**Hand-over after the visit to the solar installer group**

They need a weatherproof single-pole DC plug and socket that links panels, combiner boxes and inverters. Today's stock leaks at the cable and comes apart in wind. They would take 2,000,000 pairs a year.

**Electrical.** 1000 V DC, 30 A, 6 kV test for one minute, class II. At most 0.5 mΩ through a mated pair. Mated, at least 8 mm clearance and 14 mm creepage from live metal to the outside. Apart, a 12 mm test finger must touch no metal. It is never parted under load.

**Cable.** EN 50618 solar cable, 4 and 6 mm², jacket 5 to 7 mm. Crews fit it on the roof in gloves, with strippers, hand crimpers and a forked release tool.

**Faces, fixed by leads already on the roofs, which should plug into ours:**
- Socket side: sleeve 12 mm, mouth 9.7 mm by 5 deep, bore 8.1 mm by 23 deep, pin 4.0 mm.
- Plug side: barrel 8.0 mm by 22.5 long, of which the 4.5 mm next to the body is a 9.2 mm step with the seal; two latch arms beside it, freed by the forked tool.

**Handling.** Pushes together with 30 N or less. Latched and cabled, it holds an 80 N pull.

**Environment.** Outdoors, −40 to +90 °C, materials good to 105 °C. IP67 mated. Moulded plastics V-0. Tested to IEC 62852.

**Size.** Mated, no more than 105 mm long, 21 mm across and 30 g without cable, as it hangs on its leads.

**Price.** They compare by the cent. Works cost must stay under €0.80 a pair.

**Our means.** Turning and milling, rubber and plastics moulding, ultrasonic welding, presses with progressive dies, wire headers, potting, plating and automatic assembly. Suppliers cover die casting, extrusion, springs, fasteners, standard seals, strip and wire.

The designer's answer:

**What the roof asks of the pair**

Three loads matter. A cable pull of 80 N goes from jacket to housing, through the latch and out the other side. The contacts carry 30 A for decades; at 0.5 mΩ that is 30² × 0.0005 = 0.45 W. Water tries the seam, both jackets and both joints between gland and housing: five leak paths.

The faces fix the front of both halves. I am free to choose what holds the contacts, how current crosses to the pin, how the cable is gripped and how far in the live metal sits.

**Where live metal begins**

The pin ends 11.2 mm inside the receiver's face. The socket starts 4.8 mm inside the nose, behind a 4.5 mm plastic throat. Each contact has 0.3 mm of end play. Mated, with both contacts drawn back and the latch play taken up, the pin still reaches 6.2 mm into the socket. A longer pin gives more overlap but comes nearer the finger.

**A plug turned by a quarter**

The receiver is 18.8 mm wide because the hooks reach 8.7 mm from the axis and need a ledge outside the arm passages. Above and below nothing needs that width, so the body is flattened to 9.4 mm, with a spine 12 mm high, as the fixed sleeve asks.

That opens a trap. The arms stand at least 6.5 mm from the axis, so a plug turned by 90° would slide home with its arms over the 6.0 mm spine: live but unlatched. Flats on barrel and bore would stop it, but flats about 7.4 mm apart in the bore would also shut out every fully round 8.0 mm barrel on the roofs. Barrel and bore are therefore round, and a stop rib above and below the receiver's face catches the arms instead. Each rib is 6 mm wide, 2.5 mm thick and reaches 9.0 mm from the axis, so the arms' tips, 7.45 to 7.9 mm out, meet it squarely. A turned plug stops about 9.5 mm short of home, with the contacts still 2.7 mm apart at the worst end play.

**The latch arms**

Each arm is 0.9 mm thick at the root and 5.6 mm wide, with its hook 6.35 mm out. Clearing the ledge bends it 0.6 mm: 1.5 × 0.9 × 0.6 / 6.35² = 2.0% strain, and slightly more at the root's radius. Hook and ledge are undercut by 15°, so a pull draws the hook outward and its line passes near the arm's root. At 80 N each arm takes 40 N. The hook's throat, 1.13 mm thick, sees 40 × 0.9 / 1.19 + 40 / 6.3 = 37 MPa.

The hook's ramp rises at 15°. Bending an arm takes about 5.7 N, so at a friction of 0.3 the two cost about 7 N of push.

**Carrying 30 A into a 4 mm pin**

The simple socket is a slotted copper tube. A tine 0.7 mm thick and 10 mm long, spread by 0.1 mm, strains 0.1%, or about 125 MPa. Copper relaxes under that stress at 90 to 105 °C, and the joint slowly warms itself. I separate the jobs: copper carries the current, and a beryllium copper louvre spring makes the pressure. Its ten leaves are each 0.15 mm thick. I estimate 1.6 N a leaf, still to be tested.

The crests sit 2.4 mm behind the socket's mouth. That leaves 2.8 mm of full pin diameter beyond them at the worst play. The pin is 12.6 mm² in section, the socket's tube 6.3 mm² and the crimp barrel 10.6 mm², all above the 6 mm² cable. The louvre is the narrow point: its ten leaves offer 3 mm² together, counting both ways from each crest.

**Price settles how the contacts are made**

Turned from 6.2 mm copper bar, the two contacts keep 7.3 g and send 8.7 g to chips. At this price that is out. Stamped and rolled contacts would use still less copper, but our curling dies cannot make a stepped tube with a collar and a closed point. So both are cold formed from copper wire, drilled for a sight hole, tumbled and tinned. The shapes follow: no undercuts, small radii at the collar, short hollows. The 30 g limit has room for solid copper.

**Holding a contact that arrives on its cable**

The installer crimps first, then pushes the contact in from the rear. Catch fingers moulded into the bore would save a part. A straight core cannot free their undercut, though, and a window through the wall would open a leak and shorten the insulation path. A stainless retaining ring does the work instead. Its four tabs drop behind the contact's collar at any angle of roll, and eight barbs bite the housing. At 80 N the tabs press on the copper with 80 / (4 × 2.6 × 0.25) = 31 MPa.

**Gripping 5 and 7 mm cable with one gland**

A plain rubber bush, 10 mm outside with a 7 mm bore, must shorten by about a third to close on a 5 mm jacket, and then holds only by friction. I use a silicone seal inside a ring of twelve polyamide fingers with teeth. The nut's 36° cone pushes the fingertips in by 2 × tan 36° = 1.45 mm over its last 2 mm of travel. Six dogs on the housing stop the finger ring from turning, so the nut does not twist seal or cable.

The seal's flange is also a plug in the housing, with a bead 0.35 mm oversize on the radius. It seals there even if the nut's thrust relaxes.

**The seam**

A bought silicone O-ring, 7.6 × 1.2 mm, is the only stock part. It stretches 4% into a 7.9 mm groove and is squeezed about 22% in the receiver's mouth.

**Moulding two million pairs**

Housings and nuts are black PC of class V-0; the finger rings are PA6 V-0. All are injection moulded, mostly with 0.5° of draft. The receiver needs a front slide that forms mouth, bore and passages in one piece, so no parting line crosses the sealing surface. On the nose, the arms lie on the parting plane, which also crosses the O-ring's groove; how little flash the seal bears there has to be worked out. Pockets keep thick flanks from sinking. The stop ribs have none: each stands 2.5 mm thick on a wall of about 1.1 mm, right over the O-ring's track, so the first mouldings must be measured for a sink in the mouth there. The nut's core unscrews from its M16 × 1.5 thread. Seals are compression moulded, parted clear of bead and ribs. Both springs come from progressive dies.

**Order of assembly**

1. Push the louvre spring into the socket's open mouth and roll the rim in.
2. Stretch the O-ring into its groove.
3. Press a retaining ring into each housing from the rear.
4. Slide nut, finger ring and seal onto each cable, crimp the contact and push it in until it clicks.
5. Seat the seal, fit the finger ring between the dogs and run up the nut.
6. Push the halves together until both hooks catch.

**Check against the brief**

The verdicts describe the parts as drawn. The model still lacks a stronger hook throat, the warning against parting under load and, named last, a firmer hold for the retaining rings and an earlier stop for the arms; all must be in before release.

- Length, width, mass: met, at about 92 of 105 mm, 19 of 21 mm and 26 of 30 g.
- Fixed faces: main diameters and depths met, with sleeve 12, mouth 9.7 × 5, bore 8.1 × 23, pin 4.0, barrel 8.0 × 22.5 and step 9.2 × 4.5 mm.
- Plugging into leads on the roofs: to be tested. A fully round barrel has 8.1 − 8.0 = 0.1 mm of play in the bore, and is 23 − 22.5 = 0.5 mm shorter than it. On a turned plug our own arms, 9.9 mm long, meet the stop ribs in time; those of other makes may be shorter. All noses on the roofs, also turned by a quarter, and our own plug in the receivers there must be tried make by make, as must overlap with our pin, which stands 11.8 mm above the bore's floor.
- Resistance: to be tested; I estimate 0.38 mΩ.
- Creepage and clearance, mated: met. The path is over 22 mm along the nose and about 17 mm round the seal and back along the gland thread, against 14 mm. Clearance there, counted along the axis alone, is 7.1 + 7.6 = 14.7 mm, against 8 mm. Apart, the nose offers only about 4 mm, which is finger protection and not full insulation.
- Test finger: met. It stays about 4 mm from the socket, and the 9.7 mm mouth stops it short of the pin, which is 10.9 mm deep when pushed forward.
- 6 kV and class II: to be tested. The thinnest insulation is 1.0 mm, under the O-ring's groove.
- Push of 30 N: to be tested. Latch and contacts come to about 14 N, plus the O-ring.
- Pull of 80 N: to be tested, jacket grip included. Should that grip slip, the retaining ring misses it at the loosest sizes. The skin of the hook's R0.2 throat may reach 70 to 80 MPa and yield locally, and PC is weaker still at 90 °C, so a thicker throat or larger radius must be worked out.
- Cable range, IP67, temperature and IEC 62852: to be tested, first on 5 mm jackets, where the outer ribs do most of the sealing. The standard's warning against parting under load isn't in the model yet and must be added.
- Gloves, hand crimpers and forked tool: to be tried with a crew.
- V-0: not shown. The rating depends on thickness, so PC and PA6 grades must be named that hold it at the fingers' 0.8 mm.
- Outdoors and 105 °C: not shown. The same grades need proof against sun, wet and heat.
- Cost and volume: not costed. Works cost against €0.80, and cavities and cycle times for 2,000,000 pairs a year, must be worked out before release.

Two hazards and one trade-off remain. The retaining ring should hold 80 to 95 N, but perhaps only 45 N at the loosest sizes; mating pushes on it with about 7 N, and first parts need a pull-out test. Should a jacket slip, 45 N could draw a contact off its pin under current and start an arc, so even the loosest fit must hold 80 N. That is missed by 80 − 45 = 35 N. How much harder the barbs must bite has to be worked out from the pull-out tests, perhaps at the price of a harder press, and so has whether the PC then cracks around them in time. An arm pressed right to its stop strains a little over 3%; PC flexed repeatedly should stay near 2.4%, so the heel must meet the sleeve sooner. A damaged contact cannot be released, so that half is cut off and replaced.

design.py (build123d, millimetres) builds the pieces and their assembly, and ends with product, the parts list, where each made piece names the folder of its shop programs. Its other words: bodies: what moves as one, the first standing still; joins: how the copies of a body hold; joints: a tree, each at 0 in the pose drawn; after: joints that move first; holds_by: the pair that keeps a setting, or hand, or load; flexible: thin and springy; stops: copies that meet at the end of a range; order: each copy with the way it comes from, and how far; show: about six seconds of the product at work; set: formed after fitting; comes_out: pulls right out; bends: pressed aside as the other moves; limbs: a latch, tab or flap that bends as part of its piece; yearly: how many are made in a year; spec: the ratings, loads, sizes and flows of such a product; tools: tool points with their payload.

FILE: design.py
from math import pi, radians, sin, tan

from build123d import *


DRAFT, ROOT_R = 0.5, 0.3
SLOPE = tan(radians(DRAFT))

# Both housings lie along X, with the shoulder at 0 and the gland toward +X
BODY_R, FLAT_Z, SPINE_R, SPINE_BLEND, WAIST_R = 9.4, 4.7, 6.0, 1.5, 7.0
RECEIVER_L, NOSE_BODY_L, SEAM_GAP = 35.8, 12, 0.25
SPINE_X, WAIST_X, RIM_X, RIM_EDGE = -11.4, (-9.2, -6), -1.1, 0.6
POCKET_Y, POCKET_R, WEB = 7.7, 0.4, 1.6  # web between upper and lower pockets
SHORT_POCKET = [(-9.7, 5.8), (-5.2, 5.8), (-3.2, 6.9), (-3.2, POCKET_Y), (-9.7, POCKET_Y)]
LONG_POCKET = [(-23, 5.1), (-12, 5.1), (-12, POCKET_Y), (-23, POCKET_Y)]
THREAD_D, PITCH, THREAD_L, OPEN_TURNS = 16, 1.5, 9.6, 2  # M16 x 1.5
CREST_R, FLANK_R, CORE_R = 7.9, 7.4, 7.0  # the pitch diameter lies 0.23 under the nut's
SEAT_R, SEAT_L, CHAMBER_R, RING_SEAT_R, RING_SEAT_L, RING_STOP_R = 6.0, 2.4, 4.6, 4.1, 7, 3.85
DOGS, DOG_AT, DOG_T, DOG_W = 6, 6.5, 0.9, 2.4  # they centre the claw ring and keep it from turning
CONTACT_X = -7  # the back of each contact's collar, which the retaining tabs catch
END_PLAY = 0.3  # a contact goes this much further in, so that the tabs can drop behind it

# PV female face: barrel 8.0 x 22.5, step 9.2 x 4.5 with an O-ring
NOSE_R, NOSE_L, STEP_R, STEP_L = 4.0, 22.5, 4.6, 4.5
LIP_L, LIP_R = 4.5, 2.1  # the insulating throat ahead of the live socket
O_RING_ID, CORD, GROOVE_R, GROOVE_W, GROOVE_AT = 7.6, 1.2, 3.95, 1.7, 2.4
# PV male face: sleeve 12, mouth 9.7 x 5, bore 8.1 x 23, pin 4
SLEEVE_R, MOUTH_R, MOUTH_L, BORE_R, BORE_L, PIN_R = 6.0, 4.85, 5, 4.05, 23, 2.0
PIN_RECESS = 11.2  # the live pin ends this far inside the face

# Latch, measured from each housing's front face
NOTCH_FROM, NOTCH_TO, NOTCH_KNEE, NOTCH_BEVEL = 6, 11, 7.2, 2
PASSAGE_Y, PASSAGE_H = 8.1, 5.9
ARM_Y, ARM_T, ARM_ROOT_R, THROAT_R = 6.5, 0.9, 0.5, 0.2
HEEL_FROM, HEEL_Y = 3.5, 6.92  # an arm thickens toward its hook; this heel meets the sleeve at release
ARM_H, ARM_L, TIP_Y = 5.6, 9.9, (7.45, 7.9)
HOOK_AT, HOOK_Y, HOOK_LAND, RELEASE = 6.3, 8.7, 0.6, 8.5
HOOK_RAKE = 15  # hook and ledge are undercut, so that a pull runs through the arm's root
STOP_AT, STOP_T, STOP_W, STOP_TOP = 0.1, 2.5, 6, 9.0  # ribs above and below the receiver's face catch the arms of a turned plug

# Gland, for cable of 5 to 7
NUT_R, NUT_L, NUT_GAP, CABLE_HOLE_R = 9.5, 20, 2, 4.1
NUT_KNEE, NUT_END_R, NUT_EDGE, NUT_CHAMFER = (16, 9.2), 8.5, 1.3, 0.25
FLUTES, FLUTE_FROM, FLUTE_R, FLUTE_W, FLUTE_FLANK = 12, 5.3, 8.9, 1.6, 35
NUT_BORE_R, NUT_WALL, CONE = 7.1, 1.45, 36  # as drawn, the cone just meets the fingers
CLAW_R, CLAW_BASE, CLAW_L, FINGER_R = 6.9, 1.2, 8.6, 5.8
FINGERS, FINGER_GAP, FINGER_SLANT, TOOTH_R, TOOTH_LEAD = 12, 1.0, 18, 3.4, 0.3
SEAL_R, SEAL_L, SEAL_BORE_R, FLANGE_R, BEAD_R, SEAL_SQUEEZE = 5.0, 7.3, 3.4, 5.9, 6.35, 0.4
RIBS, RIB_R = (2.8, 4.6, 6.4), 2.75

# Contacts of the solid, cold-formed kind lie along X, with the back of the collar at 0 and the crimp barrel toward +X
COLLAR_R, COLLAR_L, COLLAR_EDGE = 3.1, 2, 0.15
BARREL_R, BARREL_L, WIRE_R, WIRE_L = 2.5, 9.5, 1.7, 7.5  # one closed crimp barrel on both, for 4 to 6 mm2
SIGHT_X, SIGHT_D = 3, 1.2  # the strands show in this hole when they are fully in
PIN_L, POINT_R = RECEIVER_L - PIN_RECESS + CONTACT_X, 1.0
SOCKET_L = NOSE_BODY_L + NOSE_L - LIP_L - END_PLAY + CONTACT_X
SOCKET_R, SOCKET_BORE_R, ENTRY_R, CURL_L = 2.7, 2.3, 2.08, 0.5

# Spring cages: a split band with tongues on each flat, as (path, width, places across the flat)
# A path is (along, outward) from the band's front edge if it runs forward, else from its rear edge
FLAT_MARGIN, LEAF_L, TAB_L = 0.05, 8.5, 6
LOUVRE = dict(strip=0.15, r=SOCKET_BORE_R + 0.03, sides=10, width=1.0, band=2, gap=0.3, bend_r=0.45,
              tongues=[([(-0.5, 0), (1.8 - LEAF_L, -0.25), (-LEAF_L, 0)], 1.0, [0])])
RING = dict(strip=0.25, r=RING_SEAT_R + 0.05, sides=4, width=2.6, band=2.5, gap=0.6, bend_r=1.0,
            tongues=[([(-0.5, 0), (-TAB_L, -0.9)], 2.6, [0]), ([(0.4, 0), (1.4, 0.72)], 0.6, [-1, 1])])
LOUVRE_X, RING_X = CURL_L + 0.1 + LEAF_L - SOCKET_L, CONTACT_X + TAB_L + 0.05

RECEIVER_X, NOSE_X, AXIS_Z = -RECEIVER_L, SEAM_GAP + NOSE_BODY_L, NUT_R


def turned(*points):
    """A solid of revolution about X through (x, radius) points, closed to the axis."""
    with BuildPart() as solid:
        with BuildSketch():
            Polygon((points[0][0], 0), *points, (points[-1][0], 0), align=None)
        revolve(axis=Axis.X)
    return solid.part


def drafted(x0, x1, r, grows=1):
    """The two ends of a drafted wall of least radius r, which grows with x or against it."""
    wide = r + (x1 - x0) * SLOPE
    return [(x0, r), (x1, wide)] if grows > 0 else [(x0, wide), (x1, r)]


def threaded_spigot():
    """The turns that stand clear of the nut are modelled; the same thread runs on under the nut, drawn plain."""
    root, top = (PITCH / 4 + (r - FLANK_R) * tan(radians(30)) for r in (CORE_R, CREST_R))
    major, plain = THREAD_D / 2, OPEN_TURNS * PITCH
    with BuildPart() as groove:
        with BuildLine():
            Helix(PITCH, PITCH, major)
        with BuildSketch(Plane.XZ):
            Polygon((CORE_R, -root), (CREST_R + 0.02, -top), (major + 0.1, -top),
                    (major + 0.1, top), (CREST_R + 0.02, top), (CORE_R, root), align=None)
        sweep(is_frenet=True)
    with BuildPart() as spigot:
        add(turned((0, CREST_R), (plain, CREST_R), (plain + 0.1, major), (THREAD_L - 1, major), (THREAD_L, CORE_R + 0.1)))
        with Locations(*[Location((i * PITCH, 0, 0), (0, 90, 40)) for i in range(-1, OPEN_TURNS)]):
            add(groove.part, mode=Mode.SUBTRACT)
        with BuildSketch(Plane.YZ.offset(THREAD_L)):
            with PolarLocations(DOG_AT, DOGS, 90):
                Rectangle(DOG_T, DOG_W)
        extrude(amount=CLAW_BASE, taper=DRAFT)
    return spigot.part


def housing_body(length, pockets):
    """A flattened round bar with a spine, a waist between two cones, pockets and the gland thread."""
    with BuildPart() as body:
        with BuildSketch(Plane.YZ.offset(-length)) as section:
            with Locations(Rot(0, 0, 90)):
                Circle(BODY_R)
            Rectangle(2 * BODY_R + 1, 2 * FLAT_Z, mode=Mode.INTERSECT)
            Circle(SPINE_R)
            fillet(section.vertices().filter_by(lambda v: abs(v.X) < SPINE_R - 1), SPINE_BLEND)
        extrude(amount=length + RIM_X)
        with BuildSketch() as waist:
            Polygon((SPINE_X, 0), (SPINE_X, SPINE_R - 0.1), (WAIST_X[0], WAIST_R), (WAIST_X[1], WAIST_R), (RIM_X, BODY_R),
                    (-0.05, BODY_R), (0, THREAD_D / 2 + 0.2), (0, 0), align=None)
            fillet(waist.vertices().sort_by_distance((0, BODY_R))[0], RIM_EDGE)
        revolve(axis=Axis.X)
        for way in (1, -1):
            with BuildSketch(Plane((0, 0, way * WEB / 2), (1, 0, 0), (0, 0, way))) as floors:
                for outline in pockets:
                    Polygon(*outline, align=None)
                fillet(floors.vertices(), POCKET_R)
                mirror(about=Plane.XZ)
            extrude(amount=FLAT_Z, dir=(0, 0, way), taper=-DRAFT, mode=Mode.SUBTRACT)
        add(threaded_spigot())
    return body.part


def rear_bore(guide_r):
    """The stop and guide of the collar, room for the retaining tabs, the ring's seat, its lead-in and the seal's seat."""
    stop, floor = CONTACT_X - COLLAR_L - END_PLAY, THREAD_L - SEAT_L
    return [(stop, guide_r), *drafted(stop, CONTACT_X - 1, COLLAR_R + 0.1), *drafted(CONTACT_X - END_PLAY, RING_X, RING_STOP_R),
            (RING_X, RING_SEAT_R), *drafted(RING_X + RING["band"], RING_X + RING_SEAT_L, RING_SEAT_R),
            (floor, CHAMBER_R), *drafted(floor, THREAD_L, SEAT_R)]


def raked(y):
    """How far the faces of hook and ledge lean toward the seam at y."""
    return (y - PASSAGE_Y) * tan(radians(HOOK_RAKE))


def notches():
    front, back, outside = NOTCH_FROM - RECEIVER_L, NOTCH_TO - RECEIVER_L, BODY_R + 0.2
    with BuildPart() as cutter:
        with BuildSketch():
            Polygon((front - THROAT_R, SLEEVE_R), (back, SLEEVE_R), (back, NOTCH_KNEE), (back + NOTCH_BEVEL, outside),
                    *[(front - raked(y), y) for y in (outside, PASSAGE_Y + THROAT_R)], (front - THROAT_R, PASSAGE_Y - 0.05), align=None)
        extrude(amount=BODY_R, taper=-DRAFT)
        mirror(about=Plane.XY)
        mirror(about=Plane.XZ)
    return cutter.part


def make_receiver_housing():
    face, floor, guide_r = -RECEIVER_L, BORE_L - RECEIVER_L, PIN_R + 0.1
    with BuildPart() as housing:
        add(housing_body(RECEIVER_L, [SHORT_POCKET, LONG_POCKET]))
        for way in (1, -1):  # stop ribs for a turned plug
            with BuildSketch(Plane((face + STOP_AT, 0, way * FLAT_Z), (1, 0, 0), (0, 0, way))):
                Rectangle(STOP_T, STOP_W, align=(Align.MIN, Align.CENTER))
            extrude(amount=STOP_TOP - FLAT_Z, dir=(0, 0, way), taper=DRAFT)
        add(turned((face, MOUTH_R + 0.45), *drafted(face + 0.9, face + MOUTH_L, MOUTH_R, -1), (face + MOUTH_L + 0.8, BORE_R - 0.5),
                   (floor - 1, guide_r), *rear_bore(guide_r + 0.05)), mode=Mode.SUBTRACT)
        add(turned(*drafted(face + MOUTH_L, floor - 2.5, BORE_R, -1), (floor, BORE_R)), mode=Mode.SUBTRACT)
        add(notches(), mode=Mode.SUBTRACT)
        with BuildSketch(Plane.YZ.offset(face + NOTCH_FROM + 0.1)):  # passages for the arms
            with GridLocations(SLEEVE_R + PASSAGE_Y, 0, 2, 1):
                RectangleRounded(PASSAGE_Y - SLEEVE_R - 0.02, PASSAGE_H, ROOT_R)
        extrude(amount=-NOTCH_FROM - 1, taper=-DRAFT, mode=Mode.SUBTRACT)
    return housing.part


def latch_arms():
    root, hook, tip = 0.05 - NOSE_BODY_L, -NOSE_BODY_L - HOOK_AT, -NOSE_BODY_L - ARM_L
    throat = (hook, PASSAGE_Y - 0.05)
    with BuildPart() as arms:
        with BuildSketch() as plan:
            Polygon((root, ARM_Y), (root, ARM_Y + ARM_T), throat, (hook + raked(HOOK_Y), HOOK_Y), (hook - HOOK_LAND, HOOK_Y),
                    (tip, TIP_Y[1]), (tip, TIP_Y[0]), (hook, HEEL_Y), (root - HEEL_FROM, HEEL_Y), align=None)
            with Locations((root + 0.5, ARM_Y + ARM_T / 2)):
                Rectangle(1, ARM_T + 3 * ARM_ROOT_R)
            fillet(plan.vertices().sort_by_distance((root, ARM_Y + ARM_T / 2))[:2], ARM_ROOT_R)
            fillet(plan.vertices().sort_by_distance(throat)[0], THROAT_R)
        extrude(amount=ARM_H / 2, taper=DRAFT)
        mirror(about=Plane.XY)
        mirror(about=Plane.XZ)
    return arms.part


def make_nose_housing():
    face = -NOSE_BODY_L
    tip, step, groove = face - NOSE_L, face - STEP_L, face - GROOVE_AT - GROOVE_W / 2
    bore = drafted(tip + LIP_L, CONTACT_X - COLLAR_L - END_PLAY, SOCKET_R + 0.07)
    with BuildPart() as housing:
        add(housing_body(NOSE_BODY_L, [SHORT_POCKET]))
        for way in (1, -1):  # draft on the front face
            split(bisect_by=Plane((face, 0, 0), z_dir=(1, 0, way * SLOPE)))
        add(turned((tip, NOSE_R - 0.15), (tip + 0.15, NOSE_R), (step, NOSE_R)))
        with BuildSketch() as seat:
            Polygon((step - 0.2, 0), (step - 0.15, NOSE_R + 0.2), (step + 0.2, STEP_R), (groove - 0.05, STEP_R), (groove, GROOVE_R),
                    (groove + GROOVE_W, GROOVE_R), (groove + GROOVE_W + 0.05, STEP_R), (face + 0.5, STEP_R), (face + 0.5, 0), align=None)
            fillet(seat.vertices().sort_by_distance((face - GROOVE_AT, GROOVE_R))[:2], ROOT_R)
        revolve(axis=Axis.X)
        add(latch_arms())
        add(turned((tip, LIP_R + 0.3), *drafted(tip + 0.3, tip + LIP_L, LIP_R, -1), bore[0], *rear_bore(bore[1][1])), mode=Mode.SUBTRACT)
    return housing.part


def make_cap_nut():
    floor = NUT_L - NUT_WALL
    with BuildPart() as nut:
        add(turned((0, NUT_R - NUT_CHAMFER), (NUT_CHAMFER, NUT_R), NUT_KNEE, (NUT_L, NUT_END_R)))
        fillet(nut.edges().filter_by(GeomType.CIRCLE).sort_by(Axis.X)[-1], NUT_EDGE)
        add(turned((0, THREAD_D / 2), (THREAD_L + 0.5, THREAD_D / 2),
                   *drafted(THREAD_L + 1.3, floor - (NUT_BORE_R - CABLE_HOLE_R) / tan(radians(CONE)), NUT_BORE_R, -1),
                   *drafted(floor, NUT_L - 0.15, CABLE_HOLE_R), (NUT_L, CABLE_HOLE_R + 0.15)), mode=Mode.SUBTRACT)
        with BuildPart(mode=Mode.PRIVATE) as flute:
            with BuildSketch(Plane.YZ.offset(FLUTE_FROM)):
                with Locations((0, FLUTE_R + 0.5)):
                    Trapezoid(FLUTE_W + 2 / tan(radians(FLUTE_FLANK)), 1, FLUTE_FLANK, rotation=180)
            extrude(amount=NUT_L, dir=(1, 0, -1.5 * SLOPE))
        with Locations(*[Rot((i + 0.5) * 360 / FLUTES, 0, 0) for i in range(FLUTES)]):
            add(flute.part, mode=Mode.SUBTRACT)
    return nut.part


def claw_bore():
    return turned(*drafted(0, SEAL_L, SEAL_R, -1), *drafted(CLAW_L - 2 * TOOTH_LEAD, CLAW_L - TOOTH_LEAD, TOOTH_R, -1))


def make_claw_ring():
    """Each finger squeezes the seal, and ends in a tooth that shuts the rubber in and bites the jacket."""
    with BuildPart() as claw:
        add(turned(*drafted(0, CLAW_BASE, CLAW_R, -1), *drafted(CLAW_BASE, CLAW_L, FINGER_R, -1)))
        fillet(claw.edges().filter_by(GeomType.CIRCLE).sort_by_distance((CLAW_BASE, 0, 0))[0], ROOT_R)
        add([claw_bore(), turned((CLAW_L - TOOTH_LEAD, TOOTH_R), (CLAW_L, CABLE_HOLE_R))], mode=Mode.SUBTRACT)
        with BuildSketch(Plane.YZ.offset(CLAW_BASE)):
            with PolarLocations((TOOTH_R + FINGER_R) / 2, FINGERS):
                Rectangle(FINGER_R - TOOTH_R + 1.4, FINGER_GAP, rotation=FINGER_SLANT)
        extrude(amount=CLAW_L, taper=-DRAFT, mode=Mode.SUBTRACT)
        with BuildSketch(Plane.YZ):  # notches for the housing's dogs
            with PolarLocations(DOG_AT, DOGS, 90):
                Rectangle(DOG_T + 0.2, DOG_W + 0.3)
        extrude(amount=CLAW_BASE + ROOT_R, taper=-DRAFT, mode=Mode.SUBTRACT)
    return claw.part


def make_cable_seal():
    """Drawn free: the flange is thicker than its seat is deep, and its bead seals in the seat whatever the nut's thrust."""
    foot, bead = -SEAT_L - SEAL_SQUEEZE, -SEAT_L / 2
    ribs = [point for x in RIBS for point in ((x - 0.8, SEAL_BORE_R), (x - 0.2, RIB_R), (x + 0.2, RIB_R), (x + 0.8, SEAL_BORE_R))]
    with BuildPart() as seal:
        add(turned((foot, FLANGE_R), (bead - 1, FLANGE_R), (bead - 0.15, BEAD_R), (bead + 0.15, BEAD_R), (bead + 0.6, FLANGE_R),
                   (0, FLANGE_R), (0, SEAL_R), (SEAL_L, SEAL_R)))
        add(turned((foot, SEAL_BORE_R + 0.4), *ribs, (SEAL_L, SEAL_BORE_R + 0.2)), mode=Mode.SUBTRACT)
    return seal.part


def make_o_ring():
    with BuildPart() as ring:
        Torus((O_RING_ID + CORD) / 2, CORD / 2)
    return ring.part


def contact(r, length):
    """A shank, a collar all round, and the crimp barrel, whose solid root is the floor under the retaining tabs."""
    with BuildPart() as body:
        with BuildSketch() as half:
            Polygon((-length, 0), (-length, r), (-COLLAR_L, r), (-COLLAR_L, COLLAR_R), (0, COLLAR_R), (0, BARREL_R),
                    (BARREL_L, BARREL_R), (BARREL_L, WIRE_R + 0.4), (BARREL_L - 0.6, WIRE_R),
                    (BARREL_L - WIRE_L, WIRE_R), (BARREL_L - WIRE_L - 0.5, 0), align=None)
            fillet(half.vertices().filter_by_position(Axis.X, -COLLAR_L, 0), COLLAR_EDGE)
        revolve(axis=Axis.X)
    return body.part


def pin_blank():
    with BuildPart() as pin:
        add(contact(PIN_R, PIN_L))
        fillet(pin.edges().sort_by(Axis.X)[0], POINT_R)
    return pin.part


def socket_blank(length=SOCKET_L):
    """The louvre spring slides into the open bore as far as the step."""
    step = LOUVRE_X + LOUVRE["band"]
    with BuildPart() as socket:
        add(contact(SOCKET_R, length))
        add(turned((-length, SOCKET_BORE_R + 0.1), (0.3 - length, SOCKET_BORE_R), (step, SOCKET_BORE_R),
                   (step, ENTRY_R), (step + 1, ENTRY_R), (step + 1.5, 0.5)), mode=Mode.SUBTRACT)
    return socket.part


def drilled(blank):
    with BuildPart() as body:
        add(blank)
        with Locations((SIGHT_X, 0, BARREL_R)):
            Hole(SIGHT_D / 2, BARREL_R)
    return body.part


def make_pin_contact():
    return drilled(pin_blank())


def make_socket_contact():
    with BuildPart() as socket:
        add(drilled(socket_blank()))
        split(bisect_by=Plane.YZ.offset(CURL_L - SOCKET_L))
        with BuildSketch(Pos(-SOCKET_L)) as curl:  # the rim, rolled in over the louvre spring
            Polygon((CURL_L, SOCKET_R), (0, SOCKET_R), (0, ENTRY_R + 0.1), (0.15, ENTRY_R), (CURL_L - 0.2, ENTRY_R),
                    (CURL_L, SOCKET_BORE_R), align=None)
            fillet(curl.vertices().sort_by_distance((0, SOCKET_R))[0], CURL_L - 0.1)
        revolve(axis=Axis.X)
    return socket.part


def cage_section(r, sides, width):
    """Width of a flat, outer radius of a corner, and the distance from the axis to a flat's outside."""
    flat = width + FLAT_MARGIN
    corner = r - flat / 2 / sin(pi / sides)
    return flat, corner, corner + flat / 2 / tan(pi / sides)


def spring_cage(strip, r, sides, width, band, gap, bend_r, tongues):
    """One flat lies lowest; the band is split beside the highest."""
    _, corner, apothem = cage_section(r, sides, width)
    with BuildPart() as cage:
        with BuildSketch(Plane.YZ) as section:
            RegularPolygon(apothem, sides, major_radius=False, rotation=90 - 180 / sides)
            fillet(section.vertices(), corner)
            offset(amount=-strip, mode=Mode.SUBTRACT)
            Rectangle(2 * r, gap, rotation=90 - 180 / sides, align=(Align.MIN, Align.CENTER), mode=Mode.SUBTRACT)
        extrude(amount=band)
        for path, wide, places in tongues:
            edge = band if path[0][0] > 0 else 0
            with BuildPart(mode=Mode.PRIVATE) as tongue:
                with BuildSketch():
                    with BuildLine():
                        FilletPolyline([(edge + x, apothem - strip / 2 + out) for x, out in [(0, 0), *path]], radius=bend_r + strip / 2)
                    trace(line_width=strip)
                extrude(amount=wide / 2, both=True)
            with Locations(*[Rot(i * 360 / sides - 90, 0, 0) * Pos(0, 0, place) for i in range(sides) for place in places]):
                add(tongue.part)
    return cage.part


def make_louvre_spring():
    """Ten bowed leaves, drawn free, press on the pin with their crests and on the socket with both ends."""
    return spring_cage(**LOUVRE)


def make_retaining_ring():
    """Four tabs lie on the crimp barrel and prop the collar; eight barbs bite the housing; drawn free."""
    return spring_cage(**RING)


if __name__ == "__main__":
    left, right = Location((RECEIVER_X, 0, AXIS_Z), (0, 0, 180)), Location((NOSE_X, 0, AXIS_Z))
    nut, claw, seal, ring = make_cap_nut(), make_claw_ring(), make_cable_seal(), make_retaining_ring()
    assembly = Compound(children=[
        left * make_receiver_housing(),  # Receiver housing-1
        right * make_nose_housing(),  # Nose housing-1
        left * Pos(CONTACT_X) * make_pin_contact(),  # Pin contact-1
        right * Pos(CONTACT_X) * make_socket_contact(),  # Socket contact-1
        right * Pos(CONTACT_X + LOUVRE_X) * make_louvre_spring(),  # Louvre spring-1
        right * Location((-NOSE_BODY_L - GROOVE_AT, 0, 0), (0, 90, 0)) * make_o_ring(),  # O-ring-1
        *[half * Pos(RING_X) * ring for half in (left, right)],  # Retaining ring
        *[half * Pos(THREAD_L) * seal for half in (left, right)],  # Cable seal
        *[half * Pos(THREAD_L) * claw for half in (left, right)],  # Claw ring
        *[half * Pos(NUT_GAP) * nut for half in (left, right)],  # Cap nut
    ])

MALE_THREAD = [{"male": True, "d": THREAD_D, "pitch": PITCH, "from": [0, 0, 0], "to": [THREAD_L, 0, 0]}]
NUT_THREAD = [{"male": False, "d": THREAD_D, "pitch": PITCH, "from": [0, 0, 0], "to": [THREAD_L + 0.5, 0, 0]}]
TIGHT, OFF, APART = -360 * NUT_GAP / PITCH, 360 * (THREAD_L - NUT_GAP) / PITCH, NOSE_L + 6
PRESSED, SPRUNG = ({"near latch": angle, "far latch": angle} for angle in (RELEASE, 0))


def from_rear(contact, n, way):
    # A contact is shipped loose, and the installer crimps it to a cable before it goes in; here it goes in bare
    copies = [f"Retaining ring-{n}", contact, f"Cable seal-{n}", f"Claw ring-{n}", f"Cap nut-{n}"]
    return [{"put": [copy], "from": [way, 0, 0], "travel": 50} for copy in copies]


product = {
    "name": "Solar connector pair, 1000 V DC, 30 A",
    "yearly": 2000000,
    "pieces": {
        "Receiver housing": {"folder": "receiver_housing", "material": "PC V0", "finish": "black plastic", "threads": MALE_THREAD},
        "Nose housing": {"folder": "nose_housing", "material": "PC V0", "finish": "black plastic", "threads": MALE_THREAD},
        "Cap nut": {"folder": "cap_nut", "material": "PC V0", "finish": "matt black plastic", "threads": NUT_THREAD},
        "Claw ring": {"folder": "claw_ring", "material": "PA6 V0", "finish": "black plastic", "flexible": True},
        "Cable seal": {"folder": "cable_seal", "material": "silicone", "finish": "black rubber"},
        "Pin contact": {"folder": "pin_contact", "material": "copper ETP", "finish": "tin"},
        "Socket contact": {"folder": "socket_contact", "material": "copper ETP", "finish": "tin", "set": True},
        "Louvre spring": {"folder": "louvre_spring", "material": "beryllium copper", "finish": "tin", "flexible": True},
        "Retaining ring": {"folder": "retaining_ring", "material": "stainless spring steel 301", "finish": "stainless steel", "flexible": True},
        "O-ring": {"bought": f"ORING {O_RING_ID}x{CORD}", "material": "silicone", "finish": "red rubber"},
    },
    "bodies": {
        "receiver": ["Receiver housing-1", "Retaining ring-1", "Pin contact-1", "Cable seal-1", "Claw ring-1"],
        "plug": ["Nose housing-1", "O-ring-1", "Retaining ring-2", "Socket contact-1", "Louvre spring-1", "Cable seal-2", "Claw ring-2"],
        "receiver nut": ["Cap nut-1"],
        "plug nut": ["Cap nut-2"],
    },
    "joins": [
        # A ring is pressed in, but its barbs hold it, not its split band
        ["Retaining ring-1", "Receiver housing-1", "press"], ["Retaining ring-2", "Nose housing-1", "press"],
        # A caught contact keeps its end play and can turn; it stands here drawn back against the tabs
        ["Pin contact-1", "Retaining ring-1", "snap"], ["Socket contact-1", "Retaining ring-2", "snap"],
        ["Socket contact-1", "Louvre spring-1", "stake"],
    ],
    "joints": [
        {"name": "unplug", "type": "slide", "on": "receiver", "moves": "plug", "at": [0, 0, AXIS_Z], "axis": [1, 0, 0],
         "range": [-SEAM_GAP, APART], "comes_out": True, "after": {"near latch": RELEASE, "far latch": RELEASE},
         "holds_by": ["near latch", "Receiver housing-1"]},  # both latches hold alike
        # The threads lock themselves under the spring of seal and fingers; a thick cable stops a nut short of the shoulder
        *[{"name": f"{half} gland", "type": "screw", "on": half, "moves": f"{half} nut", "at": [x, 0, AXIS_Z], "axis": [way, 0, 0],
           "pitch": PITCH, "range": [TIGHT, OFF], "comes_out": True} for half, x, way in (("receiver", RECEIVER_X, -1), ("plug", NOSE_X, 1))],
    ],
    # An arm bends along its length, not at a hinge
    "limbs": [{"name": name, "of": "Nose housing-1", "at": [SEAM_GAP, way * (ARM_Y + ARM_T / 2), AXIS_Z], "axis": [0, 0, way], "range": [0, RELEASE],
               "box": [[-NOSE_BODY_L - ARM_L - 1, way * PASSAGE_Y - 2.5, -ARM_H], [-NOSE_BODY_L - 0.05, way * PASSAGE_Y + 2.5, ARM_H]]}
              for name, way in (("near latch", -1), ("far latch", 1))],
    "stops": [
        {"joint": "unplug", "at": -SEAM_GAP, "between": ["Nose housing-1", "Receiver housing-1"]},
        {"joint": "receiver gland", "at": TIGHT, "between": ["Cap nut-1", "Receiver housing-1"]},
        {"joint": "plug gland", "at": TIGHT, "between": ["Cap nut-2", "Nose housing-1"]},
    ],
    "bends": [["Claw ring-1", "Cap nut-1"], ["Claw ring-2", "Cap nut-2"], ["Louvre spring-1", "Pin contact-1"]],
    "order": [
        {"put": ["Receiver housing-1"]}, *from_rear("Pin contact-1", 1, -1),
        {"group": "socket", "steps": [{"put": ["Socket contact-1"]}, {"put": ["Louvre spring-1"], "from": [-1, 0, 0], "travel": 15}]},
        {"group": "plug", "steps": [{"put": ["Nose housing-1"]}, {"put": ["O-ring-1"], "from": [-1, 0, 0], "travel": APART},
                                    *from_rear("@socket", 2, 1)]},
        {"put": ["@plug"], "from": [1, 0, 0], "travel": APART},
    ],
    "show": [
        {"move": PRESSED, "seconds": 0.5},
        {"move": {"unplug": APART}, "seconds": 1.5},
        {"move": SPRUNG, "seconds": 0.2},
        {"move": {"receiver gland": TIGHT, "plug gland": TIGHT}, "seconds": 1.8},
        {"move": {"unplug": ARM_L}, "seconds": 0.9},
        {"move": {"unplug": HOOK_AT + HOOK_LAND, **PRESSED}, "seconds": 0.4},
        {"move": {"unplug": 0}, "seconds": 0.5},
        {"move": SPRUNG, "seconds": 0.2},
    ],
    "spec": {
        "mates": [["Nose housing-1", "PV female"], ["Receiver housing-1", "PV male", [0, 0, AXIS_Z], [1, 0, 0]]],
        # A forked tool presses both latches at once
        "swap": {"pull": [1, 0, 0], "grip": "Nose housing-1", "release": "near latch", "live": False, "tools": True},
        "volts": 1000, "amps": 30, "hz": 0, "watts_lost": 0.45, "ip": "IP67",
        "size": [92, 19, 19], "grams": 26,
        "loads": [{"on": "Nose housing-1", "newtons": 80, "way": [1, 0, 0], "at": [NOSE_X, 0, AXIS_Z]}],
    },
}
